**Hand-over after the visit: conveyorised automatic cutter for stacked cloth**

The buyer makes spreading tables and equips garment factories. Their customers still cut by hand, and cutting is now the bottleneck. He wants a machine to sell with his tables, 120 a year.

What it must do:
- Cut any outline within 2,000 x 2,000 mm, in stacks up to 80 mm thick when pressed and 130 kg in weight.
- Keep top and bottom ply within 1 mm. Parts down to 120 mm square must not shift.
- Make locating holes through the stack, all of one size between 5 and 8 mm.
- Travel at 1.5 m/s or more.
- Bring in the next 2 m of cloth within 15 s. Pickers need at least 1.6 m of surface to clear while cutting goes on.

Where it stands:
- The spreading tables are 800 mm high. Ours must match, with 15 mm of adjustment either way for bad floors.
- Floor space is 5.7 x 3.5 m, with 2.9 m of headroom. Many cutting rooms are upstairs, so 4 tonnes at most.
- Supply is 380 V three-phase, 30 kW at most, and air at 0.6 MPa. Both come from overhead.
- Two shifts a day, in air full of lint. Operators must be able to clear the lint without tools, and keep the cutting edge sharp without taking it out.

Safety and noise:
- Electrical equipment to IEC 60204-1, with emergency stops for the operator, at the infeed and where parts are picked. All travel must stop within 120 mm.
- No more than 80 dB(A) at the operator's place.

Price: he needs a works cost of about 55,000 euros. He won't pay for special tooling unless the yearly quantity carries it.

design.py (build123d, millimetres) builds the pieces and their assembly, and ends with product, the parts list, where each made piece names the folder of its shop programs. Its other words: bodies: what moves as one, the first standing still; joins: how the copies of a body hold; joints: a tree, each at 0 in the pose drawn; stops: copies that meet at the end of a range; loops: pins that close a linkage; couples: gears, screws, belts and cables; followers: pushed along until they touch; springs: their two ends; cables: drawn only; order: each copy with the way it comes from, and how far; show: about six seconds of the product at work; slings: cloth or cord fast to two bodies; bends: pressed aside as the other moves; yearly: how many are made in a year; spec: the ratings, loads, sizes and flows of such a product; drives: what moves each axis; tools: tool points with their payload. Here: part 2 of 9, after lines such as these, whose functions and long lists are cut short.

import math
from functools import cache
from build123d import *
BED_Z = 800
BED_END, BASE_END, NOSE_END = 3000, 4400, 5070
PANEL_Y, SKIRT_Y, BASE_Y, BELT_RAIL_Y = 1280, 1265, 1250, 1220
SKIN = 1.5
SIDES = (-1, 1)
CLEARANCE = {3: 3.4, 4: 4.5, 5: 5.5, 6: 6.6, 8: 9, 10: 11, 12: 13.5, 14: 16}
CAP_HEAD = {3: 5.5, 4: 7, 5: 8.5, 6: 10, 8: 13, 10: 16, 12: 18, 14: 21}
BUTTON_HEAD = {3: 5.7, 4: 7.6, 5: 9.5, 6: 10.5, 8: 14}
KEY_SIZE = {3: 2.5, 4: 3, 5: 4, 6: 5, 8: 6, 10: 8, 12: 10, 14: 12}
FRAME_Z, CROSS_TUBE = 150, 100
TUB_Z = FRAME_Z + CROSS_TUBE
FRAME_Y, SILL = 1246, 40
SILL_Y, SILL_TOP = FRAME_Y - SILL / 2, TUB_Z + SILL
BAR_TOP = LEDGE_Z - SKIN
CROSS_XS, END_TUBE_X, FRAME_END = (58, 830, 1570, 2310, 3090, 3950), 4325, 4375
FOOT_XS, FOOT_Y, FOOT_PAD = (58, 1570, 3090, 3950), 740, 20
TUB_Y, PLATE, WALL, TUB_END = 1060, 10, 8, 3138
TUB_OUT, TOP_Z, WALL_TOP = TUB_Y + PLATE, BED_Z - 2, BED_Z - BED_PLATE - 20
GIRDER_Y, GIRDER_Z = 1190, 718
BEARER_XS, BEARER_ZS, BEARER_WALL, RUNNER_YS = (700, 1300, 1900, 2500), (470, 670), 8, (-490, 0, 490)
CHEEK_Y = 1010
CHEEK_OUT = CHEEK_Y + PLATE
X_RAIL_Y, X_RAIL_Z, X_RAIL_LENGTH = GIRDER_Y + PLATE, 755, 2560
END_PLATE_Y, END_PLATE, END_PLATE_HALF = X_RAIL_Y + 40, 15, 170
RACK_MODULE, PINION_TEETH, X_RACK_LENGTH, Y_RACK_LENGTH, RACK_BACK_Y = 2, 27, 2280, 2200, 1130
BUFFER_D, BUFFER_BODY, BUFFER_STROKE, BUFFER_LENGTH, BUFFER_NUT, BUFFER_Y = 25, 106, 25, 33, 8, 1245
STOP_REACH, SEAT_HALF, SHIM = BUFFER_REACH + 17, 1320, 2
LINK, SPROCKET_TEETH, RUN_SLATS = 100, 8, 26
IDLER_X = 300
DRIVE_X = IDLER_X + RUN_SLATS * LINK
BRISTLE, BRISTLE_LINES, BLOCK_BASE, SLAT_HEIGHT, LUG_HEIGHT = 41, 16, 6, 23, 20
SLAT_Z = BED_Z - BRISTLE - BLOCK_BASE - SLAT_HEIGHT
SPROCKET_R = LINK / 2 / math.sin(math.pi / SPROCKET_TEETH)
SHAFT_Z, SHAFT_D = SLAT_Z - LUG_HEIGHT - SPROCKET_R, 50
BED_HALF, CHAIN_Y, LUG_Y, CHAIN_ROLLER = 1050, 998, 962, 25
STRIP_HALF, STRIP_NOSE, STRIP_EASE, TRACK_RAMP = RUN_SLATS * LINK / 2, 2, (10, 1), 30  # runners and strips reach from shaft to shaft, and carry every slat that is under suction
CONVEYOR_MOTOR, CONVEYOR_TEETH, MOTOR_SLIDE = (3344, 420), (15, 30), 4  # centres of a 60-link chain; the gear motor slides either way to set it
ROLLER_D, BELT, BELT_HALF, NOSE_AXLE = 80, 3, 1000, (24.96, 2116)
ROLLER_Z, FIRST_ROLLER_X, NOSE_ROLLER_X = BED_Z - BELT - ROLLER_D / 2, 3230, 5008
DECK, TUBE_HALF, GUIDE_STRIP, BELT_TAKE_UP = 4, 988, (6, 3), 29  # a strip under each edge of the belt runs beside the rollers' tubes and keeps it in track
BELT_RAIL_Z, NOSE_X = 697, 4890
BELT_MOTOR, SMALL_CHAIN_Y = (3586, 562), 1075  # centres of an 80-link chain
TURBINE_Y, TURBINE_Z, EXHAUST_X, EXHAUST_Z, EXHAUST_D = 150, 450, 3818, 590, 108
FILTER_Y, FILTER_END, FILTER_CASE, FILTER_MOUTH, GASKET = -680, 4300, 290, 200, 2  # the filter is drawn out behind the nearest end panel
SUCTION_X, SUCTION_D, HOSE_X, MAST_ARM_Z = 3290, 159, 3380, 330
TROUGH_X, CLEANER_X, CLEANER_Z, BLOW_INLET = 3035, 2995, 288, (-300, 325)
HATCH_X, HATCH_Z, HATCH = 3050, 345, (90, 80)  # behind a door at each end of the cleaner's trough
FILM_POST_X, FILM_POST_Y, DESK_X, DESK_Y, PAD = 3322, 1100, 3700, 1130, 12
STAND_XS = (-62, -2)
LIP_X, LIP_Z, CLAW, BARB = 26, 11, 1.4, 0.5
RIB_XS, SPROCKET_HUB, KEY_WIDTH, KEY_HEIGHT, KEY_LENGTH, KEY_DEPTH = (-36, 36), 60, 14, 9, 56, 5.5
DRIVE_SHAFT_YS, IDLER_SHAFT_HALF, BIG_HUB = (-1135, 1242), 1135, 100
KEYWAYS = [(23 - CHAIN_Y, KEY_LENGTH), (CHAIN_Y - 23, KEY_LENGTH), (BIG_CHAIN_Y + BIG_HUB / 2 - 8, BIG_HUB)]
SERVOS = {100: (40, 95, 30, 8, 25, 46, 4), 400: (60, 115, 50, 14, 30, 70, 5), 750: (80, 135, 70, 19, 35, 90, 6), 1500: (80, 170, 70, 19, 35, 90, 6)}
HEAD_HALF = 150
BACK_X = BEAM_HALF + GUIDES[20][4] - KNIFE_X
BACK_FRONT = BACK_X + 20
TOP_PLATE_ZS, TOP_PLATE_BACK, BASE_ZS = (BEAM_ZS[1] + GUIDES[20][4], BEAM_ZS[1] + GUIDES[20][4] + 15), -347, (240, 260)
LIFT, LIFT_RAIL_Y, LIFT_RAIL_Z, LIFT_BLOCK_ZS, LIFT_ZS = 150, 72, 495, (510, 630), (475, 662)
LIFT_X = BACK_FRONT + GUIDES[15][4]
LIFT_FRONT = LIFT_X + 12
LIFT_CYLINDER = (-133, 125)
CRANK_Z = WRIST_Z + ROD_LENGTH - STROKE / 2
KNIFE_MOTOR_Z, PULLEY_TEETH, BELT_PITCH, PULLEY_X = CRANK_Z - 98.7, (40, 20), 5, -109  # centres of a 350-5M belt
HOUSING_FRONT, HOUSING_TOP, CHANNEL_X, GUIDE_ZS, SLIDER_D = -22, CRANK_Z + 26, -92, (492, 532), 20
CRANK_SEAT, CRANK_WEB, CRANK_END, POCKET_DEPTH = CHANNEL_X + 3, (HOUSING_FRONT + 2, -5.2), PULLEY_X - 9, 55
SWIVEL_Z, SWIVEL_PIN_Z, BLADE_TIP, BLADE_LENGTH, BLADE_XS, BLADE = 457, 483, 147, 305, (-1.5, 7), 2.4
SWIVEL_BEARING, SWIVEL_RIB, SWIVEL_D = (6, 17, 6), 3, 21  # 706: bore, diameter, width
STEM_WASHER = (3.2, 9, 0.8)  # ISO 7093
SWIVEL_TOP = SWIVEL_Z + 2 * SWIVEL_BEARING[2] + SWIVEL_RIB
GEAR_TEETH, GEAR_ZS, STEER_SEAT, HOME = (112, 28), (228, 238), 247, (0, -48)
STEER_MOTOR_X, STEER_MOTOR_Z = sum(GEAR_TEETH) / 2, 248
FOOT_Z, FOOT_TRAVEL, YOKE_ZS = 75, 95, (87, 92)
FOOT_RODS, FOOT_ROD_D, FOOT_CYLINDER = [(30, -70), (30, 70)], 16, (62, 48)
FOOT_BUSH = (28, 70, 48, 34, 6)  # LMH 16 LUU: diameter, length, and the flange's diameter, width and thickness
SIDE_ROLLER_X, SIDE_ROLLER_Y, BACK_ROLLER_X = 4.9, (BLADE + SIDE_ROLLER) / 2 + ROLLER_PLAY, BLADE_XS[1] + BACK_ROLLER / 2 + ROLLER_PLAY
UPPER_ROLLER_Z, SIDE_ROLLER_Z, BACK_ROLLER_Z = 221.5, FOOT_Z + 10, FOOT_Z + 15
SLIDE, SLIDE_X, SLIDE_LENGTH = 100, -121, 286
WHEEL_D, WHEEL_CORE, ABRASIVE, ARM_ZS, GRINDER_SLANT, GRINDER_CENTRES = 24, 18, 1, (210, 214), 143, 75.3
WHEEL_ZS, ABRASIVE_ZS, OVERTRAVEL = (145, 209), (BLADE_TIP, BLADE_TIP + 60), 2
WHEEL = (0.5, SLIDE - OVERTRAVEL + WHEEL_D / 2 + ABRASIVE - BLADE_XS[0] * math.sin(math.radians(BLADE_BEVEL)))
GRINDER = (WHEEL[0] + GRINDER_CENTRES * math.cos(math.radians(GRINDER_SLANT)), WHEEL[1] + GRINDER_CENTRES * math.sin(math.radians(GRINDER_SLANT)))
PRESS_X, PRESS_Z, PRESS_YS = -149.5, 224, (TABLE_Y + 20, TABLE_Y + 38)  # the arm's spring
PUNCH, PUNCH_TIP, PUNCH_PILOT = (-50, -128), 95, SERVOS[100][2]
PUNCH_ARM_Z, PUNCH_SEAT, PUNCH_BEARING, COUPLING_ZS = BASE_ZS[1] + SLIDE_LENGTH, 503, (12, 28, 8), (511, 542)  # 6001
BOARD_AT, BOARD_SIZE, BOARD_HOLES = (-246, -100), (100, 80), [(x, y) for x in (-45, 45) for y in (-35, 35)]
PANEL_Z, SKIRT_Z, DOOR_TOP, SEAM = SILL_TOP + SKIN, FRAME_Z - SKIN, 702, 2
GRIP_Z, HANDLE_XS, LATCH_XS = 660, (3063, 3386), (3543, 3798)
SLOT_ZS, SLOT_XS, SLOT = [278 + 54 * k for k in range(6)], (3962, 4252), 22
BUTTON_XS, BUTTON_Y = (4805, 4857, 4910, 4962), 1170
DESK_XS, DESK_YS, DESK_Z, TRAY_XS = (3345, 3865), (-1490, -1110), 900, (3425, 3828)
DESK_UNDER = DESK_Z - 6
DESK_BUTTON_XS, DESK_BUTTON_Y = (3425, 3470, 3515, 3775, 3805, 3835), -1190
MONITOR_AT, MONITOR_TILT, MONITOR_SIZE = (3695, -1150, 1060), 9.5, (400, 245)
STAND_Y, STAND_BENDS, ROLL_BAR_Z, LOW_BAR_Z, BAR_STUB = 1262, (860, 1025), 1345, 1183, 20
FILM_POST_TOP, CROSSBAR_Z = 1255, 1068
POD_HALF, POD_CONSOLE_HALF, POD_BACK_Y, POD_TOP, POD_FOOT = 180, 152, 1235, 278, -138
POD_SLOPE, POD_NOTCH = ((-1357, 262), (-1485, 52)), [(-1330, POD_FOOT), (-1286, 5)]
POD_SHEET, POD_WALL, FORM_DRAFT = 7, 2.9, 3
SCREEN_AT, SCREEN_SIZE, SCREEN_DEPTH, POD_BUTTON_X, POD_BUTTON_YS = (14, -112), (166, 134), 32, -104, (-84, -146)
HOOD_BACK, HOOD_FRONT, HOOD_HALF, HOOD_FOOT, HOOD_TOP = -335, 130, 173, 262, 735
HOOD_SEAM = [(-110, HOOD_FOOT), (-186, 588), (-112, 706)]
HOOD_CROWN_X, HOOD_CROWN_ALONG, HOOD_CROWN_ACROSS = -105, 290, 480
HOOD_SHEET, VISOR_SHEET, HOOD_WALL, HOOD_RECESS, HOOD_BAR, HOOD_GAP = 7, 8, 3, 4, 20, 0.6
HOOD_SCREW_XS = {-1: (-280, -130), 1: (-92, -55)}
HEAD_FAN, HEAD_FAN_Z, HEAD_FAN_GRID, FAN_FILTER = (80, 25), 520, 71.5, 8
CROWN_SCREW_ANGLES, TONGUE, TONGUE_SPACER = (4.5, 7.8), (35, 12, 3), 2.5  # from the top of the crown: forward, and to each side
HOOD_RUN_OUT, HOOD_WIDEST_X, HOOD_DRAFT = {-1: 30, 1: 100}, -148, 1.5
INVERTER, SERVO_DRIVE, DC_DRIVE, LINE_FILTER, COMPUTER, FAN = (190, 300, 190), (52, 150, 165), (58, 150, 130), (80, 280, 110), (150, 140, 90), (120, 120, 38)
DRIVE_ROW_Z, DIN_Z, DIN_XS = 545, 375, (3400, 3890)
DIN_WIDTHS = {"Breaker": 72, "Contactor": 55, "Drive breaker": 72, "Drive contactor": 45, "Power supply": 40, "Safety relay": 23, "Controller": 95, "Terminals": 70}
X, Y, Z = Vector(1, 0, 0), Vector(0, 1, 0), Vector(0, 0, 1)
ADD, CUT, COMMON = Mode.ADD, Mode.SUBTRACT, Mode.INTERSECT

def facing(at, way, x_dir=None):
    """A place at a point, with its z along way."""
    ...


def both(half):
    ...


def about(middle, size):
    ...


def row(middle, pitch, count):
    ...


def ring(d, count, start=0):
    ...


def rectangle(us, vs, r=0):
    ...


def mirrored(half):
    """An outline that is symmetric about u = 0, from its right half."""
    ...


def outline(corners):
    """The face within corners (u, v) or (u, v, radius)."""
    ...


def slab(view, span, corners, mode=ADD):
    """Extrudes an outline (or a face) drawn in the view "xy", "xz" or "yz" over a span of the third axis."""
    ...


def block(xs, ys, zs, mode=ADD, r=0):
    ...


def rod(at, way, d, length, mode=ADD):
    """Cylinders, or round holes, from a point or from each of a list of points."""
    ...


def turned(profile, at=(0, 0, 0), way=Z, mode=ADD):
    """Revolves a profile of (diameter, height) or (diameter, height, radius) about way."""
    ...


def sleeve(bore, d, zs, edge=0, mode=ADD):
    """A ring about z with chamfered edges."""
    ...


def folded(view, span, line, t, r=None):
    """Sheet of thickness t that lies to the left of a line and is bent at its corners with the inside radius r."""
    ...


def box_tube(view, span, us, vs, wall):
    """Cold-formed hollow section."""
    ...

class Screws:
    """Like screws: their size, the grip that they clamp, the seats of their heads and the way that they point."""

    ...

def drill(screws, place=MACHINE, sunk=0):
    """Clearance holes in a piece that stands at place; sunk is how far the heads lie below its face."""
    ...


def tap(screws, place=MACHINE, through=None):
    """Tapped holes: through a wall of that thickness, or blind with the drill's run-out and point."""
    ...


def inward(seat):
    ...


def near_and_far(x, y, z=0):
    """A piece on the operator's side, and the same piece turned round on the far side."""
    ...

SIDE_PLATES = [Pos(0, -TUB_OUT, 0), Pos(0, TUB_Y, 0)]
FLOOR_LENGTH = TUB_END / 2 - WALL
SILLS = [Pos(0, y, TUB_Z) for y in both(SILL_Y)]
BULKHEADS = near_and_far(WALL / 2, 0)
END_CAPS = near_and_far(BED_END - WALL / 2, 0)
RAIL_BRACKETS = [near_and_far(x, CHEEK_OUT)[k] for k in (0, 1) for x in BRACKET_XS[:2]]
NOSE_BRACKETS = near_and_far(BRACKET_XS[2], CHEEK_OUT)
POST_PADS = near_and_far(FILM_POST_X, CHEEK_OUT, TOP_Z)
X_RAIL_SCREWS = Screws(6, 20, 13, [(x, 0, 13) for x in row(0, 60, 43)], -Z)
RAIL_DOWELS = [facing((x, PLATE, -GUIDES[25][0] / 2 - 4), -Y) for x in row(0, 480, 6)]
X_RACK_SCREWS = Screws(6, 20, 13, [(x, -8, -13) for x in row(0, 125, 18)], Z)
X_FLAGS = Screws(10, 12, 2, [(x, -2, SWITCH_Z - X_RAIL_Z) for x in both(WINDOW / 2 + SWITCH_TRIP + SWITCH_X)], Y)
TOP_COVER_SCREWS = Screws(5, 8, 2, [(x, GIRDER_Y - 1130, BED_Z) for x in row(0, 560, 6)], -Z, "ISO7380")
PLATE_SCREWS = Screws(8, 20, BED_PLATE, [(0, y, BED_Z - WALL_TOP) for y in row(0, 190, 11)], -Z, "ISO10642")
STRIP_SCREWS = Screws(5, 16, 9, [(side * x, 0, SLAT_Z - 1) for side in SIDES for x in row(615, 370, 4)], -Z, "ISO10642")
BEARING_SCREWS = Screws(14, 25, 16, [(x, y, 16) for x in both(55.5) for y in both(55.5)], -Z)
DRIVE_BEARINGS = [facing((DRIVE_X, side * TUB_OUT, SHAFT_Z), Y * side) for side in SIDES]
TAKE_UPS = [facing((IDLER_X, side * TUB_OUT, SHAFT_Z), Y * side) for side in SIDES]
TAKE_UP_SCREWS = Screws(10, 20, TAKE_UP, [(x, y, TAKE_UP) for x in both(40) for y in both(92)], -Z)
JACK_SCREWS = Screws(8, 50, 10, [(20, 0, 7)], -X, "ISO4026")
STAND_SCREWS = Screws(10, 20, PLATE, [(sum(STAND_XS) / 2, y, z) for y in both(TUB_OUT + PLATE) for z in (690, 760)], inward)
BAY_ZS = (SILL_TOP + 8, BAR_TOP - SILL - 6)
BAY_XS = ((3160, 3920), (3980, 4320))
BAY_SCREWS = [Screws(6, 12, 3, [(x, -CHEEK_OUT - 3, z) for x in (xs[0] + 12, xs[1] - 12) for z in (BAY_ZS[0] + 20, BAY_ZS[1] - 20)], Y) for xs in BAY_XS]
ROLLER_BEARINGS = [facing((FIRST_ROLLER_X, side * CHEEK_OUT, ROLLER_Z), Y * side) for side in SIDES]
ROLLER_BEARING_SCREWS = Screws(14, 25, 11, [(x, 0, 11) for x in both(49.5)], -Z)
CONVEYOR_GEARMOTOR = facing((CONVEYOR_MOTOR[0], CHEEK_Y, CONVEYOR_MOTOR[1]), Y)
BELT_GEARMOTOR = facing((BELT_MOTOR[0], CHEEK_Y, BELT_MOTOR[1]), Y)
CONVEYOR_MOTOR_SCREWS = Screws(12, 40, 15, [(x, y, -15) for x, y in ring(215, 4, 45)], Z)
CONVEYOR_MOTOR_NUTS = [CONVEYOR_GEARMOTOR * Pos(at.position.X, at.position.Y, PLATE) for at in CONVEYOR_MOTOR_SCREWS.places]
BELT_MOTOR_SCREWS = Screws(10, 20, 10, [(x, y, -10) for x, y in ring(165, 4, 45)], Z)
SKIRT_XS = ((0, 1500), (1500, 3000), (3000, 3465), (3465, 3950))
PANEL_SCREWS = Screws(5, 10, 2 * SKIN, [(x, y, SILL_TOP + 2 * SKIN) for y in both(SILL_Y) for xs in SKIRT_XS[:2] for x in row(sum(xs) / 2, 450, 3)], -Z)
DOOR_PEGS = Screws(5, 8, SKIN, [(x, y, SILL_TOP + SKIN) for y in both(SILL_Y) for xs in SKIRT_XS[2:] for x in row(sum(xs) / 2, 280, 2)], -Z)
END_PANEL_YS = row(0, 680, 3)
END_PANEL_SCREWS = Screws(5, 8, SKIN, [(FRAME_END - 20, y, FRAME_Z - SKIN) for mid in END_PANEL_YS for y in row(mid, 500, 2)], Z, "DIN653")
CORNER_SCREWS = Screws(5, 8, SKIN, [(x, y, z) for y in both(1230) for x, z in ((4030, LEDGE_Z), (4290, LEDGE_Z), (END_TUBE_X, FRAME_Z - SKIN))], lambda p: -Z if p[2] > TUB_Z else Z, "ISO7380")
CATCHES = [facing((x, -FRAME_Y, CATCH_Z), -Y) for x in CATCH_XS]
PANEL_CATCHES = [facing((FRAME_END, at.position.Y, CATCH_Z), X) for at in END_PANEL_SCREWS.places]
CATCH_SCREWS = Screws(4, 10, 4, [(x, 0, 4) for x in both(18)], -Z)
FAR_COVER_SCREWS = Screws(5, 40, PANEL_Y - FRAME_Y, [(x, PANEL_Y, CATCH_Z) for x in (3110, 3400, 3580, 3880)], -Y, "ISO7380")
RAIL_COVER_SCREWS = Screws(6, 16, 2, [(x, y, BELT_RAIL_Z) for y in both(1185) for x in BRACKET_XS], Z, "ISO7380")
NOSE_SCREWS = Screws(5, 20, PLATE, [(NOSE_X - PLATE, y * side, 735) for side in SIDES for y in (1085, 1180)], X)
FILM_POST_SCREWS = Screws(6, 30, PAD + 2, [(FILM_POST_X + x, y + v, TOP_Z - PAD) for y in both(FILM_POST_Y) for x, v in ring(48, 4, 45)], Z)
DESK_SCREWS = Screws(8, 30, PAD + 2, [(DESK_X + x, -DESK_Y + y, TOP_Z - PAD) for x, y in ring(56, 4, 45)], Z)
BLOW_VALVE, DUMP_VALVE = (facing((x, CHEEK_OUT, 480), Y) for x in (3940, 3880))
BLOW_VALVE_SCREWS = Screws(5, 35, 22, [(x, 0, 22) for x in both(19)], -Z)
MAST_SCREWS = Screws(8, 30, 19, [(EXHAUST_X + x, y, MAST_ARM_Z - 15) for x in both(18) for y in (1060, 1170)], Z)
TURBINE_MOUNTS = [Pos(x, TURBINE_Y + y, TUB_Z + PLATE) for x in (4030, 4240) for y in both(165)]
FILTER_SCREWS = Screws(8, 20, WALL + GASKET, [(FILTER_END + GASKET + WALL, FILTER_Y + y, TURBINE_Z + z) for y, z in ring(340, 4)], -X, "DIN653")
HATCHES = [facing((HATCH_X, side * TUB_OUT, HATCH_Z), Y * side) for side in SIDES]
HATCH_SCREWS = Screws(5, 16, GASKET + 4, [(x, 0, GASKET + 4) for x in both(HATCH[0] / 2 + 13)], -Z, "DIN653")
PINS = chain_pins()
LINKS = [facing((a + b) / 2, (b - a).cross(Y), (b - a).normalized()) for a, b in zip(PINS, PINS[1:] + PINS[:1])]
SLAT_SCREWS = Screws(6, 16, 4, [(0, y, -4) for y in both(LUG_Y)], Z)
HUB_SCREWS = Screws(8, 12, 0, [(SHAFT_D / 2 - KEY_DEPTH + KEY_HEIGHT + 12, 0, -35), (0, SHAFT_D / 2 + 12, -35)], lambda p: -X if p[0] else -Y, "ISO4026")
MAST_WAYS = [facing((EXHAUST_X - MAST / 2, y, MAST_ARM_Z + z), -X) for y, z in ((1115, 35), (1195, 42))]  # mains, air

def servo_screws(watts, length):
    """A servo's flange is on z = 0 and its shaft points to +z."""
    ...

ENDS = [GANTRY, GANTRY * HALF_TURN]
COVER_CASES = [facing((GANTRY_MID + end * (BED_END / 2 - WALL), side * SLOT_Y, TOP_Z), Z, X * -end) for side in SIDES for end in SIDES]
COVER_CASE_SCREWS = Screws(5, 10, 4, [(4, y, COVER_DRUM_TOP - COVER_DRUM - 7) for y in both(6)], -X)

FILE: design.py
BASE_SCREWS = Screws(6, 35, 20, [(BACK_X, y, 251) for y in row(0, 58, 4)], X)
CABLE_ARM_SCREWS = Screws(5, 16, 3, [(-336, y, TOP_PLATE_ZS[1] + 3) for y in (-10, 50)], -Z, "ISO7380")
LIFT_RAILS = [facing((BACK_FRONT, y, LIFT_RAIL_Z), X, Z) for y in both(LIFT_RAIL_Y)]
LIFT_RAIL_SCREWS = Screws(4, 20, 10, [(x, 0, 10) for x in row(0, 60, 6)], -Z)
LIFT_BLOCKS = [facing((BACK_FRONT, y, z), X, Z) for y in both(LIFT_RAIL_Y) for z in LIFT_BLOCK_ZS]
LIFT_BARREL = Pos(*LIFT_CYLINDER, BASE_ZS[1])
LIFT_BARREL_SCREWS = Screws(5, 25, 14, [(x, y, -14) for x in both(16) for y in both(16)], Z)
LIFT_ARM_SCREWS = Screws(5, 25, 12, [(LIFT_X + 6, y, LIFT_ZS[1] + 12) for y in (45, 72)], -Z)
LIFT_ROD_SCREW = Screws(8, 30, 12, [(*LIFT_CYLINDER, LIFT_ZS[1] + 12)], -Z)
LIFT_BUFFER = Pos(LIFT_CYLINDER[0] + 14, LIFT_CYLINDER[1] + 15, LIFT_ZS[1])
KNIFE_MOTOR, CRANK = facing((LIFT_X, 0, KNIFE_MOTOR_Z), X, Z), facing((0, 0, CRANK_Z), X, Z)
KNIFE_MOTOR_SCREWS = servo_screws(1500, 20)
HOUSING_SCREWS = Screws(5, 25, 12, [(LIFT_X, y, z) for y in both(46.5) for z in (505, 585, 628)], X)
HOUSING_DOWELS = [facing((LIFT_FRONT - 10, 46.5, z), X) for z in (530, 607)]
BASE_DOWELS = [facing((BACK_X, y, 251), X) for y in both(58)]
SLIDER_DOWELS = [facing((20, y, sum(GUIDE_ZS) / 2), -X) for y in both(23)]
GUIDE_SCREWS = Screws(5, 55, 42, [(20, y, z) for y in both(23) for z in row(sum(GUIDE_ZS) / 2, 22, 2)], -X)
CRANK_BEARINGS = [CRANK * Pos(0, 0, x) for x in (CRANK_SEAT, HOUSING_FRONT - 9)]
SPACER_SCREW = Screws(4, 12, 0, [((CRANK_SEAT + HOUSING_FRONT) / 2, 0, HOUSING_TOP)], -Z)
PULLEYS = [facing((PULLEY_X, 0, z), X, Z) for z in (KNIFE_MOTOR_Z, CRANK_Z)]
MOTOR_PULLEY_SCREW = Screws(5, 16, 0, [(24.5, 0, 0)], -X, "ISO4026")
CRANK_PULLEY_SCREW = Screws(4, 6, 0, [(12.5, 0, 0)], -X, "ISO4026")
STEM_SCREW = Screws(3, 10, STEM_WASHER[2], [(0, 0, SWIVEL_TOP + STEM_WASHER[2])], -Z)
SWIVEL_BEARINGS = [Pos(0, 0, z) for z in (SWIVEL_Z, SWIVEL_TOP - SWIVEL_BEARING[2])]
BLADE_TOP = BLADE_TIP + BLADE_LENGTH
BLADE_SCREWS = Screws(4, 6, 0, [(3.5, -BLADE / 2 - 6, BLADE_TOP - z) for z in (5, 14)], Y, "ISO4026")
RETAINER_SCREWS = Screws(4, 12, 4, [(x, y, BASE_ZS[1] + 4) for x, y in ring(89, 4, 45)], -Z)
CLAMP_SCREWS = Screws(3, 12, 6.2, [(x, y, BASE_ZS[1] + 6) for x, y in ring(38, 4, 45)], -Z)
SLIP_RING_SCREW = Screws(3, 12, 8, [(-42, 0, BASE_ZS[1] + 12)], -Z)
STEER_MOTOR, PUNCH_MOTOR = facing((STEER_MOTOR_X, 0, STEER_MOTOR_Z), -Z), facing((*PUNCH, BASE_ZS[1] + SLIDE_LENGTH + 8), -Z)
SMALL_MOTOR_SCREWS = servo_screws(100, 16)
STEER_PINION_SCREW = Screws(3, 5, 0, [(8, 0, GEAR_ZS[0] - 3)], -X, "ISO4026")
POST_SCREWS = Screws(4, 20, 10, [(47, y, GEAR_ZS[0] - 10) for y in both(5.5)], Z)
GUIDE_ROLLERS = [facing((BLADE_XS[1] + 0.5, y, UPPER_ROLLER_Z), -X) for y in both(SIDE_ROLLER_Y)]
SIDE_ROLLERS = [facing((SIDE_ROLLER_X, y, SIDE_ROLLER_Z), X) for y in both(SIDE_ROLLER_Y)]
BACK_ROLLER_AT = facing((BACK_ROLLER_X, 0, BACK_ROLLER_Z), Y)
BOWL_SCREWS = Screws(4, 12, 5, [(x, y, YOKE_ZS[1]) for x, y in ring(100, 3, 60)], -Z)  # a driver passes the guide carrier's flange
FOOT_ROD_SCREWS = Screws(5, 16, 5, [(x, y, YOKE_ZS[0]) for x, y in FOOT_RODS + [FOOT_CYLINDER]], Z)
FOOT_ROD_PLACES = [Pos(x, y, 0) for x, y in FOOT_RODS]
FOOT_BUSH_SCREWS = Screws(4, 16, FOOT_BUSH[4], [(x, y, BASE_ZS[1] + FOOT_BUSH[4]) for x in both(15.5) for y in both(11)], -Z)
SHARPENER_SLIDE, PUNCH_SLIDE = facing((SLIDE_X, -HEAD_HALF, BASE_ZS[0] - 15), Y), Pos(SLIDE_X, PUNCH[1], BASE_ZS[1])
SLIDE_SIDE_SCREWS = Screws(5, 40, 30, [(x, 15, z) for x in both(13) for z in (8, 160)], -Y)
SLIDE_END_SCREWS = Screws(5, 25, 14, [(x, 8, -14) for x in both(14)], Z)
SHARPENER_ARM_SCREWS = Screws(5, 40, 32, [(x, 0, SLIDE_LENGTH + 32) for x in both(14)], -Z)
PRESS_SCREW = Screws(4, 35, PRESS_YS[1] + 4 - PRESS_YS[0], [(PRESS_X, PRESS_YS[1] + 4, PRESS_Z)], -Y)
PUNCH_ARM_SCREWS = Screws(5, 16, 8, [(x, 0, SLIDE_LENGTH + 8) for x in both(14)], -Z)
WHEEL_BEARINGS = [Pos(*WHEEL, z) for z in (WHEEL_ZS[0], WHEEL_ZS[1] - 5)]
WHEEL_SCREW = Screws(6, 80, ARM_ZS[0] - WHEEL_ZS[0], [(*WHEEL, WHEEL_ZS[0])], Z)
GRINDER_SCREWS = Screws(3, 10, 4, [(GRINDER[0] + x, GRINDER[1] + y, ARM_ZS[0]) for x, y in ring(34, 2, GRINDER_SLANT - 90)], Z)
GRINDER_PULLEY_SCREW = Screws(4, 6, 0, [(GRINDER[0] - 8.5, GRINDER[1], ARM_ZS[0] - 20)], X, "ISO4026")
SPINDLE_ZS = (PUNCH_TIP + 110, PUNCH_ARM_Z - 19)
SPINDLE_SCREWS = Screws(4, 4, 0, [(PUNCH[0] + 8, PUNCH[1], SPINDLE_ZS[0] + 9)], -X, "ISO4026")
COUPLING_SCREWS = Screws(4, 4, 0, [(7, 0, COUPLING_ZS[1] - 6), (10, 0, COUPLING_ZS[0] + 9)], -X, "ISO4026")
PUNCH_MOTOR_SCREWS = Screws(4, 25, 16, [(x, y, PUNCH_ARM_Z + 16) for x, y in ring(SERVOS[100][5], 4, 45)], -Z)
PUNCH_CAP_SCREWS = Screws(3, 10, 3, [(x, y, PUNCH_SEAT - 3) for x, y in ring(36, 3, 60)], Z)
PUNCH_AXIS = Pos(*PUNCH, 0)
HOOD_BARS = [Pos(0, 0, BASE_ZS[1] + HOOD_BAR / 2) * Rot(turn, 0, 0) for turn in (180, 0)]
HOOD_BAR_SCREWS = Screws(5, 35, HOOD_BAR, [(x, y, BASE_ZS[1] + HOOD_BAR) for y in both(HEAD_HALF + 8) for x in (-147, -73)], -Z)
BOARD = Pos(*BOARD_AT, TOP_PLATE_ZS[1] + 10)
BOARD_POSTS = [BOARD * Pos(x, y, 0) for x, y in BOARD_HOLES]
BOARD_SCREWS = Screws(3, 6, 1.6, [(0, 0, 1.6)], -Z)
VALVE_BANK = facing((BACK_X, -105, 450), -X, Y)
VALVE_SCREWS = Screws(4, 25, 16, [(x, y, 16) for x in both(30) for y in both(50)], -Z)

SIDE_PANELS = [near_and_far(sum(xs) / 2, 0)[k] for k in (0, 1) for xs in SKIRT_XS[:2]]
DOOR_SKIRTS = [near_and_far(sum(xs) / 2, 0) for xs in SKIRT_XS[2:]]
TOP_COVERS = [Pos(0, 0, TOP_Z), Pos(0, 0, BED_Z) * Rot(180, 0, 0)]
HANDLES, LATCHES = ([facing((x, -PANEL_Y, GRIP_Z), -Y) for x in xs] for xs in (HANDLE_XS, LATCH_XS))
END_PANELS = [Pos(0, y, 0) for y in END_PANEL_YS]
SLOT_MATS = near_and_far(sum(SLOT_XS) / 2, BASE_Y - SKIN)
BUTTONS = [Pos(x, y, BED_Z) for y in both(BUTTON_Y) for x in BUTTON_XS] + [Pos(x, DESK_BUTTON_Y, DESK_Z) for x in DESK_BUTTON_XS]
BUTTON_NUTS = [at * Pos(0, 0, -wall) for at, wall in zip(BUTTONS, [2, 2, 3, 3] * 2 + [DESK_Z - DESK_UNDER] * len(DESK_BUTTON_XS))]
TRAY_LINE = [(-1480, DESK_UNDER), (-1473, 866), (-1457, 851), (-1448, 803), (-1235, 803), (-1235, DESK_UNDER)]
TRAY_ENDS = [Pos(TRAY_XS[0] - 2, 0, 0), Pos(TRAY_XS[1], 0, 0)]
TRAY_KNOB = (-1350, 848)
DESK_SWITCH = facing((TRAY_XS[1] + 2, *TRAY_KNOB), X)
MONITOR = Pos(MONITOR_AT) * Rot(-MONITOR_TILT, 0, 0)
MONITOR_SCREWS = Screws(4, 12, 4, [(x, 44, MONITOR_SIZE[1] / 2 + z) for x in both(50) for z in both(50)], -Y)  # VESA 100
STAND_X = sum(STAND_XS) / 2
STANDS = near_and_far(STAND_X, 0)
BAR_ENDS = [facing((STAND_X, side * STAND_Y, ROLL_BAR_Z), Y * side) for side in SIDES]
BAR_SCREWS = Screws(8, 30, 20.5 - PLATE, [(0, 0, 20)], -Z, "ISO7380")
LOW_BAR_SCREWS = Screws(6, 25, PLATE, [(STAND_X, y, LOW_BAR_Z) for y in both(STAND_Y + PLATE)], inward, "ISO7380")
FILM_POSTS = [Pos(FILM_POST_X, y, 0) for y in both(FILM_POST_Y)]
STRIP_END_SCREWS = Screws(5, 16, 6, [(-31, 0, z) for z in (826, 1118)], X, "ISO7380")
HOLDER_SCREWS = Screws(5, 35, 30, [(-61, 0, z) for z in row(CROSSBAR_Z, 40, 2)], X)
CROSSBAR_SCREW = Screws(5, 5, 0, [(-61, 0, CROSSBAR_Z)], X, "ISO4026")
NOSE_INSERTS = [at * Pos(0, 0, -PLATE) for at in NOSE_SCREWS.places]
PICKING_STOP = facing((4600, BELT_RAIL_Y, 748), Y)
ISOLATOR, REGULATOR = (facing((x, PANEL_Y, 560), Y) for x in (3640, 3520))

POD_FACE = Plane((0, *POD_SLOPE[0]), x_dir=X, z_dir=(0, POD_SLOPE[1][1] - POD_SLOPE[0][1], POD_SLOPE[0][0] - POD_SLOPE[1][0]))
LEAN = math.tan(math.radians(FORM_DRAFT))
POD_SCREWS = Screws(4, 12, POD_WALL + 0.5, [(side * (POD_HALF - LEAN * 12.5), -END_PLATE_Y - END_PLATE / 2, z) for side in SIDES for z in (50, 230)], lambda p: (-p[0], LEAN * abs(p[0]), 0), "ISO7380")
SCREENS = [end * Location(POD_FACE) * Pos(*SCREEN_AT, 0) for end in ENDS]
SCREEN_SCREWS = Screws(4, 10, 2, [(0, y, -SCREEN_DEPTH - 2) for y in both(40)], Z)
POD_STOPS, START_BUTTONS = ([end * Location(POD_FACE) * Pos(POD_BUTTON_X, y, 0) for end in ENDS] for y in POD_BUTTON_YS)
HOOD_LEAN = math.tan(math.radians(HOOD_DRAFT))


def hood_half(side, x):
    """Half the width of the hood (-1) or the visor (1), which narrow away from their seam."""
    return HOOD_HALF - side * HOOD_LEAN * (x - HOOD_WIDEST_X)


HOOD_SCREWS = Screws(4, 12, HOOD_WALL, [(x, y, BASE_ZS[1] + HOOD_BAR / 2) for side, xs in HOOD_SCREW_XS.items() for x in xs for y in both(hood_half(side, x))],
                     lambda p: inward(p) + X * (HOOD_LEAN if p[0] < HOOD_SEAM[0][0] else -HOOD_LEAN), "ISO7380")
HOOD_VENT = facing((HOOD_BACK, 0, HEAD_FAN_Z), -X)
CROWN_SEATS = [Pos(HOOD_CROWN_X, 0, HOOD_TOP - HOOD_CROWN_ALONG) * Rot(0, CROWN_SCREW_ANGLES[0], 0) * Pos(0, 0, HOOD_CROWN_ALONG - HOOD_CROWN_ACROSS)
               * Rot(side * CROWN_SCREW_ANGLES[1], 0, 0) * Pos(0, 0, HOOD_CROWN_ACROSS) for side in SIDES]
CROWN_SCREW = Screws(5, 10, HOOD_WALL + TONGUE_SPACER, [(0, 0, 0)], -Z)
HEAD_FAN_SCREWS = Screws(4, 20, FAN_FILTER + HOOD_WALL, [(x, y, FAN_FILTER) for x in both(HEAD_FAN_GRID / 2) for y in both(HEAD_FAN_GRID / 2)], -Z)


def on_panel(x, z):
    return facing((x, -CHEEK_OUT - 3, z), -Y)


def ear_screws(size):
    return Screws(5, 8, 3, [(0, y, 3) for y in both(size[1] / 2 + 6)], -Z)


INVERTER_AT, FILTER_AT, COMPUTER_AT, FAN_AT = on_panel(3290, 473), on_panel(4060, 473), on_panel(4205, 395), on_panel(4205, 560)
SERVO_DRIVES = [on_panel(x, DRIVE_ROW_Z) for x in row(3570, 58, 6)]
DC_DRIVES = [on_panel(x, DRIVE_ROW_Z) for x in (3783, 3848)]
UNITS = [(INVERTER, [INVERTER_AT]), (SERVO_DRIVE, SERVO_DRIVES), (DC_DRIVE, DC_DRIVES), (LINE_FILTER, [FILTER_AT]), (COMPUTER, [COMPUTER_AT])]
UNIT_SCREWS = Screws(5, 8, 3, [at.position for size, places in UNITS for at in ear_screws(size).on(places).places], Y)
FAN_SCREWS = Screws(4, 45, FAN[2], [(x, y, FAN[2]) for x in both(52.5) for y in both(52.5)], -Z)
DIN_RAIL = on_panel(sum(DIN_XS) / 2, DIN_Z)
DIN_SCREWS = Screws(5, 8, 1, [(x, 0, 1) for x in row(0, 230, 3)], -Z, "ISO7380")
DIN_PLACES = {name: on_panel(DIN_XS[0] + 2 * (k + 1) + sum(list(DIN_WIDTHS.values())[:k]) + width / 2, DIN_Z) for k, (name, width) in enumerate(DIN_WIDTHS.items())}
FRAME_STOPS = [facing((0, y, 600), -X) for y in both(1160)] + [facing((TRAY_XS[0] - 2, *TRAY_KNOB), -X), PICKING_STOP]
PANEL_NUTS = [at * Pos(0, 0, -wall) for at, wall in zip(FRAME_STOPS + [DESK_SWITCH, ISOLATOR, REGULATOR], (WALL, WALL, 2, 2, 2, SKIN, SKIN))]
GROMMETS = [MAST_WAYS[1], facing((DESK_X, -DESK_Y - 25, DESK_UNDER - 25), -Y), facing((DESK_X, TRAY_LINE[-1][0], DESK_UNDER - 25), Y)]
EARTH_SCREW = Screws(6, 12, 3, [on_panel(BAY_XS[0][1] - 12, 420).position], Y)
VACUUM_SENSOR = facing((TUB_END, -300, 600), X)

# ---------------------------------------------------------------- Standard parts
@cache
def make_screw(kind, d, length):
    tip = [(0, -length), (0.8 * d, -length), (d, 0.1 * d - length)]
    with BuildPart() as screw:
        if kind == "ISO4017":
            turned(tip + [(d, 0), (0, 0)])
            slab("xy", (0, 0.64 * d), ring(1.6 * d / math.cos(math.pi / 6), 6))
            return screw.part
        if kind == "DIN653":
            turned(tip + [(d, 0), (4 * d, 0), (4 * d, 0.8 * d), (0, 0.8 * d)])
            return screw.part
        if kind == "ISO4762":
            turned(tip + [(d, 0), (CAP_HEAD[d], 0), (CAP_HEAD[d], d), (0, d)])
            top, key = d, KEY_SIZE[d]
        elif kind == "ISO7380":
            turned(tip + [(d, 0), (BUTTON_HEAD[d], 0), (BUTTON_HEAD[d], 0.15 * d), (d, 0.55 * d), (0, 0.55 * d)])
            top, key = 0.55 * d, 0.62 * d
        elif kind == "ISO10642":
            turned(tip + [(d, -0.62 * d), (2.24 * d, 0), (0, 0)])
            top, key = 0, 0.62 * d
        else:
            turned(tip + [(d, 0), (0, 0)])
            top, key = 0, 0.5 * d
        slab("xy", (top - 0.4 * d, top), ring(key / math.cos(math.pi / 6), 6), CUT)
    return screw.part


@cache
def make_ring(bore, d, width, edge=0):
    """A bearing's ring, a bush, a washer or a seal, standing on z = 0."""
    with BuildPart() as part:
        sleeve(bore, d, (0, width), edge)
    return part.part


@cache
def make_race(bore, d, width, outer):
    """The inner or outer ring of a ball bearing; the balls are drawn as a bead on the inner ring"""
    mean, ball = (bore + d) / 2, (d - bore) / 8
    with BuildPart() as race:
        sleeve(*((mean + 0.1, d) if outer else (bore, mean)), (0, width))
        with Locations((0, 0, width / 2)):
            Torus(mean / 2, ball + 0.02 * outer, mode=CUT if outer else ADD)
    return race.part


@cache
def make_panel_nut(d, flats):
    with BuildPart() as nut:
        slab("xy", (-4, 0), ring(flats / math.cos(math.pi / 6), 6, 30))
        rod((0, 0, 0), -Z, d, 4, CUT)
    return nut.part


@cache
def make_flange_nut(d, flats, flange):
    with BuildPart() as nut:  # DIN 6923
        slab("xy", (0, d), ring(flats / math.cos(math.pi / 6), 6))
        sleeve(0, flange, (0, 0.15 * d))
        sleeve(0, d, (0, d), mode=CUT)
    return nut.part


@cache
def make_pin(d, length):
    with BuildPart() as pin:
        sleeve(0, d, (0, length), 0.1 * d)
    return pin.part

# ---------------------------------------------------------------- Frame
def cross_tube():
    box_tube("xz", both(FRAME_Y), both(CROSS_TUBE / 2), (0, CROSS_TUBE), 5)


@cache
def make_cross_tube():
    with BuildPart() as tube:
        cross_tube()
        rod([(0, y, 0) for y in both(FOOT_Y)], Z, 24, 5, CUT)
    return tube.part


def make_end_tube():
    with BuildPart() as tube:
        cross_tube()
        for screws in (END_PANEL_SCREWS, CORNER_SCREWS):
            tap(screws, Pos(END_TUBE_X, 0, FRAME_Z), 5)
    return tube.part


@cache
def make_foot_pad():
    with BuildPart() as pad:
        block(both(35), both(45), (0, FOOT_PAD))
        rod((0, 0, 0), Z, 20, FOOT_PAD, CUT)  # M20
    return pad.part


@cache
def make_levelling_foot():
    with BuildPart() as foot:
        turned([(0, 0), (100, 0), (100, 8), (40, 24), (20, 24), (20, 188), (16, 190), (0, 190)])
        slab("xy", (24, 40), ring(27.7, 6))
    return foot.part


@cache
def make_thin_nut(d, flats, height):
    with BuildPart() as nut:
        slab("xy", (0, height), ring(flats / math.cos(math.pi / 6), 6))
        rod((0, 0, 0), Z, d, height, CUT)
    return nut.part


@cache
def make_side_plate():
    with BuildPart() as plate:
        slab("xz", (0, PLATE), [(0, TUB_Z), (TUB_END, TUB_Z), (TUB_END, TOP_Z), (0, TOP_Z), (0, 790), (STAND_XS[0], 790, 8), (STAND_XS[0], 660, 8), (0, 660)])
        rod((DRIVE_X, 0, SHAFT_Z), Y, 68.2, PLATE, CUT)
        slab("xz", (0, PLATE), rectangle(about(HATCH_X, HATCH[0]), about(HATCH_Z, HATCH[1]), 15), CUT)
        slab("xz", (0, PLATE), rectangle(about(IDLER_X, 84), about(SHAFT_Z, 56), 28), CUT)
        for screws in (BEARING_SCREWS.on(DRIVE_BEARINGS[0]), TAKE_UP_SCREWS.on(TAKE_UPS[0]), STAND_SCREWS, HATCH_SCREWS.on(HATCHES[0])):
            tap(screws, SIDE_PLATES[0], PLATE)
    return plate.part


@cache
def make_tub_floor():
    with BuildPart() as floor:
        block(both(FLOOR_LENGTH / 2), both(TUB_Y), (0, WALL))
    return floor.part


def make_infeed_wall():
    with BuildPart() as wall:
        block((0, WALL), both(TUB_Y), (TUB_Z, WALL_TOP))
    return wall.part


def make_discharge_wall():
    with BuildPart() as wall:
        block((0, WALL), both(TUB_Y), (TUB_Z, WALL_TOP))
        rod((0, FILTER_Y, TURBINE_Z), X, FILTER_MOUTH, WALL, CUT)
        rod(VACUUM_SENSOR.position - X * TUB_END, X, 10, WALL, CUT)  # M10
        rod((0, *BLOW_INLET), X, 10.2, WALL, CUT)  # air for the bristle cleaner
    return wall.part


@cache
def make_wall_bar():
    with BuildPart() as bar:
        block(both(25), both(TUB_Y), (0, 20))
        tap(PLATE_SCREWS, through=20)
    return bar.part


@cache
def make_bearer():
    """It carries the bed under suction and keeps the gauge of the rails."""
    with BuildPart() as tube:
        box_tube("xz", both(TUB_Y), both(40), BEARER_ZS, BEARER_WALL)
        rod((0, 0, BEARER_ZS[0]), Z, 9, BEARER_WALL, CUT)  # vent
    return tube.part

@cache
def make_runner():
    with BuildPart() as tube:
        box_tube("yz", both(STRIP_HALF), both(25), (BEARER_ZS[1], SLAT_Z - 10), 4)
        tap(STRIP_SCREWS, through=4)
    return tube.part


@cache
def make_chain_track():
    """A ramp at each end leads the chain's rollers on."""
    half, thick = 1150, 6
    with BuildPart() as bar:
        slab("xz", both(20), mirrored([(half, -thick), (half - thick / math.tan(math.radians(TRACK_RAMP)), 0)]))
    return bar.part


def make_cleaner_trough():
    with BuildPart() as trough:
        folded("xz", both(BED_HALF), [(-90, 44), (-60, 0), (60, 0), (90, 44)], 3)
    return trough.part


def make_blow_pipe():
    """Air needles that blow lint out of the returning bristles."""
    with BuildPart() as pipe:
        rod((0, -TUB_Y, 0), Y, 25, 2 * TUB_Y)
        rod((0, -TUB_Y, 0), Y, 15, 2 * TUB_Y, CUT)
        rod([(0, y, 0) for y in row(0, 100, 21)], Z, 1, 13, CUT)
        rod((0, BLOW_INLET[0], 0), X, 8.2, 13, CUT)
    return pipe.part


@cache
def make_girder():
    with BuildPart() as tube:
        box_tube("yz", both(BED_END / 2 - WALL), (0, GIRDER_Y - TUB_OUT), (GIRDER_Z, TOP_Z), 6)
        tap(TOP_COVER_SCREWS, through=6)
    return tube.part


@cache
def make_rail_seat():
    """Drilled and reamed in line after welding: the rail lies on a row of dowels."""
    with BuildPart() as bar:
        block(both(SEAT_HALF), (0, PLATE), (-45, 25))
        rod([at.position for at in RAIL_DOWELS], -Y, 8, PLATE, CUT)
        tap(X_RAIL_SCREWS.on(facing((0, 0, 0), -Y)), through=PLATE)
        tap(X_FLAGS, through=PLATE)
    return bar.part


@cache
def make_rack_seat():
    with BuildPart() as bar:
        block(both(X_RACK_LENGTH / 2), (-23, 7), (0, PLATE))
        tap(X_RACK_SCREWS, through=PLATE)
    return bar.part


@cache
def make_stop_block():
    with BuildPart() as stop:
        block(both(10), (-64, 0), both(20))
        rod((-10, X_RAIL_Y - BUFFER_Y, 0), X, BUFFER_D, 20, CUT)  # M25 x 1.5
    return stop.part


@cache
def make_jack_lug():
    with BuildPart() as lug:
        block(both(10), both(20), (0, 20))
        tap(JACK_SCREWS, through=20)
    return lug.part


@cache
def make_sill():
    with BuildPart() as tube:
        box_tube("yz", (WALL, FRAME_END), both(SILL / 2), (0, SILL), 4)
        for screws in (PANEL_SCREWS, DOOR_PEGS):
            tap(screws, SILLS[0], 4)
    return tube.part


@cache
def make_upright():
    with BuildPart() as tube:
        box_tube("xy", (0, BAR_TOP - TUB_Z), both(SILL / 2), both(SILL / 2), 4)
    return tube.part


def top_bar(side, *groups):
    with BuildPart() as tube:
        box_tube("yz", (BED_END + 40, FRAME_END), about(side * SILL_Y, SILL), (BAR_TOP - SILL, BAR_TOP), 4)
        for screws in (CORNER_SCREWS, *groups):
            tap(screws, through=4)
    return tube.part


def make_near_top_bar():
    return top_bar(-1, CATCH_SCREWS.on(CATCHES))


def make_far_top_bar():
    return top_bar(1, FAR_COVER_SCREWS)


def make_end_bar():
    with BuildPart() as tube:
        box_tube("xz", both(FRAME_Y - 2 * SILL), (FRAME_END - SILL, FRAME_END), (BAR_TOP - SILL, BAR_TOP), 4)
        tap(CATCH_SCREWS.on(PANEL_CATCHES), through=4)
    return tube.part


@cache
def make_panel_post():
    """The side panels hook over its tip; it stands clear of the gantry's end plate."""
    inner, outer = SILL - FRAME_Y, SKIN - PANEL_Y
    with BuildPart() as post:
        slab("yz", both(WALL / 2), [(inner + 26, TUB_Z), (inner, TUB_Z), (inner, 315, 4), (outer, 315, 4), (outer, BED_Z - 4, 2), (outer + 12, BED_Z - 4, 2), (outer + 12, 630), (inner - 24, 350, 8), (inner + 26, 350, 8)])
    return post.part


@cache
def make_bulkhead():
    with BuildPart() as plate:
        slab("yz", both(WALL / 2), [(-TUB_OUT, TUB_Z), (-FRAME_Y, TUB_Z), (-FRAME_Y, SILL_TOP - 1), (12 - SILL_Y, SILL_TOP - 1), (12 - SILL_Y, SILL_TOP + 17),
                                    (-1262, SILL_TOP + 17), (-1262, TOP_Z), (-TUB_OUT, TOP_Z)])
        rod((-WALL / 2, -1160, 600), X, 22.3, WALL, CUT)  # IEC 60947 button, 22 mm
        tap(COVER_CASE_SCREWS.on(COVER_CASES[0]), BULKHEADS[0], WALL)
    return plate.part


@cache
def make_end_cap():
    with BuildPart() as plate:
        block(both(WALL / 2), (-1262, -TUB_OUT), (BELT_RAIL_Z, TOP_Z))
        tap(COVER_CASE_SCREWS.on(COVER_CASES[1]), END_CAPS[0], WALL)
    return plate.part


def cheek(side):
    """The side of the base, running out into the cantilever that carries the belt."""
    ys, nose, foot = (side * CHEEK_Y, side * CHEEK_OUT), NOSE_END - 4, BELT_RAIL_Z + 3
    r, slot = (TOP_Z - foot) / 2, about(FIRST_ROLLER_X, 30)
    slab("xz", ys, [(TUB_END, TUB_Z), (FRAME_END - SILL, TUB_Z), (FRAME_END - SILL, foot), (nose, foot, r), (nose, TOP_Z, r), (slot[1], TOP_Z),
                    (slot[1], ROLLER_Z - 15, 15), (slot[0], ROLLER_Z - 15, 15), (slot[0], TOP_Z), (TUB_END, TOP_Z)])
    slab("xz", ys, rectangle((NOSE_ROLLER_X - 40, NOSE_ROLLER_X + BELT_TAKE_UP + 12.65), about(ROLLER_Z, 25.3), 12.65), CUT)
    slab("xz", ys, rectangle((BAY_XS[1][0] + 25, BAY_XS[1][1] - 25), (BAY_ZS[0] + 8, BAY_ZS[1] - 8), 20), CUT)
    tap(ROLLER_BEARING_SCREWS.on(ROLLER_BEARINGS), through=PLATE)
    return ys


def make_near_cheek():
    with BuildPart() as plate:
        ys = cheek(-1)
        slab("xz", ys, rectangle((BAY_XS[0][0] + 25, BAY_XS[0][1] - 25), (BAY_ZS[0] + 8, BAY_ZS[1] - 8), 20), CUT)
        slab("xz", ys, rectangle((3560, 3860), (BAY_ZS[1] + 8, BAY_ZS[1] + 48), 20), CUT)  # cable way
        for screws in (*BAY_SCREWS, EARTH_SCREW):
            tap(screws, through=PLATE)
    return plate.part


def make_far_cheek():
    with BuildPart() as plate:
        ys = cheek(1)
        for (x, z), d in ((BELT_MOTOR, 130.4), ((EXHAUST_X, EXHAUST_Z), EXHAUST_D + 1), ((EXHAUST_X, MAST_ARM_Z + 35), 56)):
            rod((x, CHEEK_Y, z), Y, d, PLATE, CUT)
        for at, width in [(CONVEYOR_GEARMOTOR, 180.4)] + [(nut, CLEARANCE[CONVEYOR_MOTOR_SCREWS.d]) for nut in CONVEYOR_MOTOR_NUTS]:  # slots for the gear motor's pilot and screws
            slab("xz", ys, rectangle(about(at.position.X, width + 2 * MOTOR_SLIDE), about(at.position.Z, width), width / 2), CUT)
        for screws in (BELT_MOTOR_SCREWS.on(BELT_GEARMOTOR), BLOW_VALVE_SCREWS.on([BLOW_VALVE, DUMP_VALVE])):
            tap(screws, through=PLATE)
    return plate.part


@cache
def make_deck_bearer():
    with BuildPart() as tube:
        box_tube("xz", both(CHEEK_Y), both(25), (-50, 0), 3)
    return tube.part


def make_deck():
    with BuildPart() as deck:
        block((FIRST_ROLLER_X + 50, NOSE_ROLLER_X - 70), both(TUBE_HALF - 2), (BED_Z - BELT - DECK, BED_Z - BELT), r=10)
    return deck.part


def rail_bracket(place):
    reach = CHEEK_OUT - BELT_RAIL_Y + 2
    slab("yz", both(PLATE / 2), [(0, BELT_RAIL_Z + 2), (reach, BELT_RAIL_Z + 2, 5), (reach, TOP_Z, 5), (0, TOP_Z)])
    rod((-PLATE / 2, -115, 762), X, 30, PLATE, CUT)  # cable way
    tap(RAIL_COVER_SCREWS, place)


@cache
def make_rail_bracket():
    with BuildPart() as bracket:
        rail_bracket(RAIL_BRACKETS[0])
    return bracket.part


@cache
def make_nose_bracket():
    with BuildPart() as bracket:
        rail_bracket(NOSE_BRACKETS[0])
        drill(NOSE_SCREWS, NOSE_BRACKETS[0])
    return bracket.part


@cache
def make_post_pad():
    with BuildPart() as pad:
        block(both(35), (-120, 0), (-PAD, 0))
        drill(FILM_POST_SCREWS, POST_PADS[0])
    return pad.part


def make_desk_pad():
    with BuildPart() as pad:
        block(about(DESK_X, 140), (-DESK_Y - 50, -CHEEK_OUT), (TOP_Z - PAD, TOP_Z))
        rod((DESK_X, -DESK_Y, TOP_Z), -Z, 30, PAD, CUT)
        drill(DESK_SCREWS)
    return pad.part


def make_mast_shelf():
    with BuildPart() as shelf:
        block(about(EXHAUST_X, 130), (CHEEK_OUT, 1200), (MAST_ARM_Z - 15, MAST_ARM_Z))
        drill(MAST_SCREWS)
    return shelf.part


def make_turbine_bed():
    with BuildPart() as bed:
        block((CROSS_XS[-1] - 10, END_TUBE_X + 30), about(TURBINE_Y, 410), (TUB_Z, TUB_Z + PLATE), r=15)
        rod([at.position for at in TURBINE_MOUNTS], -Z, 10, PLATE, CUT)  # M10
    return bed.part


def filter_half(side):
    """Two walls of the filter's case, from the tub to the flange."""
    half = FILTER_CASE / 2
    folded("yz", (TUB_END, FILTER_END - PLATE), [(FILTER_Y + side * y, TURBINE_Z + side * z) for y, z in ((-half, -half), (half, -half), (half, half - 3))], 3)


def make_filter_case():
    with BuildPart() as case:
        filter_half(1)
        rod((SUCTION_X, FILTER_Y, TURBINE_Z), Y, SUCTION_D - 6, FILTER_CASE, CUT)
    return case.part


def make_filter_roof():
    with BuildPart() as roof:
        filter_half(-1)
    return roof.part


def make_filter_flange():
    with BuildPart() as flange:
        slab("yz", (FILTER_END - PLATE, FILTER_END), rectangle(about(FILTER_Y, 380), (TUB_Z, TURBINE_Z + 190), 5))
        rod((FILTER_END, FILTER_Y, TURBINE_Z), -X, 262, PLATE, CUT)
        tap(FILTER_SCREWS, through=PLATE)
    return flange.part

# ---------------------------------------------------------------- Bristle conveyor
@cache
def make_wear_strip():
    """Two lie end to end on each runner. Over the last link it falls with the slats to their height on the sprockets; the edge at the joint is eased."""
    low, joint, (run, drop) = SLAT_Z - 10, SEAM / 2, STRIP_EASE
    with BuildPart() as strip:
        slab("xz", both(20), [(joint, low), (STRIP_HALF, low), (STRIP_HALF, low + STRIP_NOSE), (STRIP_HALF - LINK, SLAT_Z), (joint + run, SLAT_Z), (joint, SLAT_Z - drop)])
        drill(STRIP_SCREWS, sunk=1)
    return strip.part


@cache
def make_slat():
    """Extrusion with two lipped ribs for the bristle blocks; the air goes down between the ribs."""
    rib, top = RIB_XS[1], SLAT_HEIGHT
    with BuildPart() as slat:
        slab("xz", both(BED_HALF), mirrored([(48, 0), (48, 4), (rib + 2, 4), (rib + 2, top - 3), (48, top - 3), (48, top), (LIP_X + 1, top), (LIP_X, top - 1),
                                             (LIP_X, LIP_Z), (LIP_X + 2.5, LIP_Z), (LIP_X + 2.5, top - 3), (rib - 2, top - 3), (rib - 2, 4), (6, 4), (6, top)]))
        rod([(x, y, 0) for x in both(17) for y in row(0, 490, 4)], Z, 14, 4, CUT)
        tap(SLAT_SCREWS, through=top)
    return slat.part


@cache
def make_bristle_row():
    """Each block is pressed on from above, and prised off the same way."""
    claw = [(LIP_X, SLAT_HEIGHT), (LIP_X, LIP_Z), (LIP_X + BARB, LIP_Z - 0.3), (LIP_X + BARB, LIP_Z - 1), (LIP_X - 0.6, LIP_Z - 4), (LIP_X - CLAW, LIP_Z - 4), (LIP_X - CLAW, SLAT_HEIGHT)]
    base = SLAT_HEIGHT + BLOCK_BASE
    lines = [p for x in row(0, LINK / BRISTLE_LINES, BRISTLE_LINES) for p in ((x + 0.5, base), (x + 0.4, base + BRISTLE), (x - 0.4, base + BRISTLE), (x - 0.5, base))[::-1]]
    with BuildPart() as blocks:  # the bristles are gathered into leaves
        slab("xz", both(BED_HALF), lines + [(LINK / 2 - 0.5, base), (LINK / 2 - 0.5, SLAT_HEIGHT), (0.5 - LINK / 2, SLAT_HEIGHT), (0.5 - LINK / 2, base)])
        for side in SIDES:
            slab("xz", both(BED_HALF), [(side * x, z) for x, z in claw])
    return blocks.part


@cache
def make_conveyor_chain():
    band = lambda grow: offset(outline([(p.X, p.Z) for p in PINS if abs(p.X) > RUN_SLATS * LINK / 2 - 1]), grow, kind=Kind.INTERSECTION, mode=Mode.PRIVATE).face()
    with BuildPart() as lug:
        block(both(20), (-CHAIN_Y + 10, 16 - LUG_Y), (LUG_HEIGHT - 4, LUG_HEIGHT))
        block(both(20), (-CHAIN_Y + 10, -CHAIN_Y + 14), (0, LUG_HEIGHT))
        rod((0, -LUG_Y, 0), Z, CLEARANCE[6], LUG_HEIGHT, CUT)
        rod((-LINK / 2, -CHAIN_Y - 16, 0), Y, 12, 28)
        rod((-LINK / 2, -CHAIN_Y - 36, 0), Y, CHAIN_ROLLER, 20)
    plates = band(12) - band(-12)
    with BuildPart() as chain:
        for y in (-CHAIN_Y - 14, -CHAIN_Y + 10):
            slab("xz", (y, y + 4), plates)
        with Locations(*LINKS):
            add(lug.part)
    return chain.part


def keyed_hub(bore, d, zs, width, depth, screws):
    sleeve(0, d, zs, 1)
    sleeve(0, bore, (zs[0] - 1, zs[1] + 20), mode=CUT)
    block((0, bore / 2 + depth), both(width / 2), (zs[0], zs[1] + 20), CUT)
    for at in screws.places:
        rod(at.position, at.z_axis.direction, screws.d, 12, CUT)
        rod(at.position, -at.z_axis.direction, screws.d, screws.length + 3, CUT)


def hub_threads(screws):
    return screws.threads(through=screws.length - 1)


@cache
def make_conveyor_sprocket():
    turn = lambda a, r: (r * math.cos(math.radians(a)), r * math.sin(math.radians(a)))
    with BuildPart() as sprocket:
        slab("xy", both(7), [turn(45 * k + a, r) for k in range(SPROCKET_TEETH) for a, r in ((-3, SPROCKET_R - 6), (3, SPROCKET_R - 6), (7, SPROCKET_R + 2), (12, SPROCKET_R + 2), (22.5, SPROCKET_R - 12), (33, SPROCKET_R + 2), (38, SPROCKET_R + 2))])
        rod([(x, y, -7) for x, y in ring(165, 4, 45)], Z, 44, 14, CUT)
        keyed_hub(SHAFT_D, 84, (7 - SPROCKET_HUB, 7), KEY_WIDTH, 3.8, HUB_SCREWS)
    return sprocket.part


def conveyor_shaft(ys, keyways):
    """Bright bar with a keyway for each sprocket."""
    with BuildPart() as shaft:
        rod((0, ys[0], 0), Y, SHAFT_D, ys[1] - ys[0])
        for y, length in keyways:
            slab("xy", (SHAFT_D / 2 - KEY_DEPTH, SHAFT_D), rectangle(both(KEY_WIDTH / 2), about(y, length), KEY_WIDTH / 2), CUT)
    return shaft.part


def make_drive_shaft():
    return conveyor_shaft(DRIVE_SHAFT_YS, KEYWAYS)


def make_idler_shaft():
    return conveyor_shaft(both(IDLER_SHAFT_HALF), KEYWAYS[:2])


@cache
def make_key(shaft, width, height, length, depth):
    with BuildPart() as key:
        slab("yz", (shaft / 2 - depth, shaft / 2 - depth + height), rectangle(both(width / 2), both(length / 2), width / 2))
    return key.part


@cache
def make_flange_bearing():
    """UCF 210: four holes of 16 on a square of 111."""
    screws = BEARING_SCREWS
    with BuildPart() as housing:
        block(both(71.5), both(71.5), (0, screws.grip), r=16)
        turned([(0, 0), (120, 0), (112, 40), (0, 40)])
        sleeve(0, 63.1, (0, 40), mode=CUT)
        drill(screws)
    return housing.part


@cache
def make_bearing_ring(bore, d, zs, screw):
    """The inner ring of an insert bearing, with the thread for its set screw."""
    with BuildPart() as inner:
        sleeve(bore, d, zs)
        rod((0, 0, screw.places[0].position.Z), X, screw.d, d, CUT)
    return inner.part
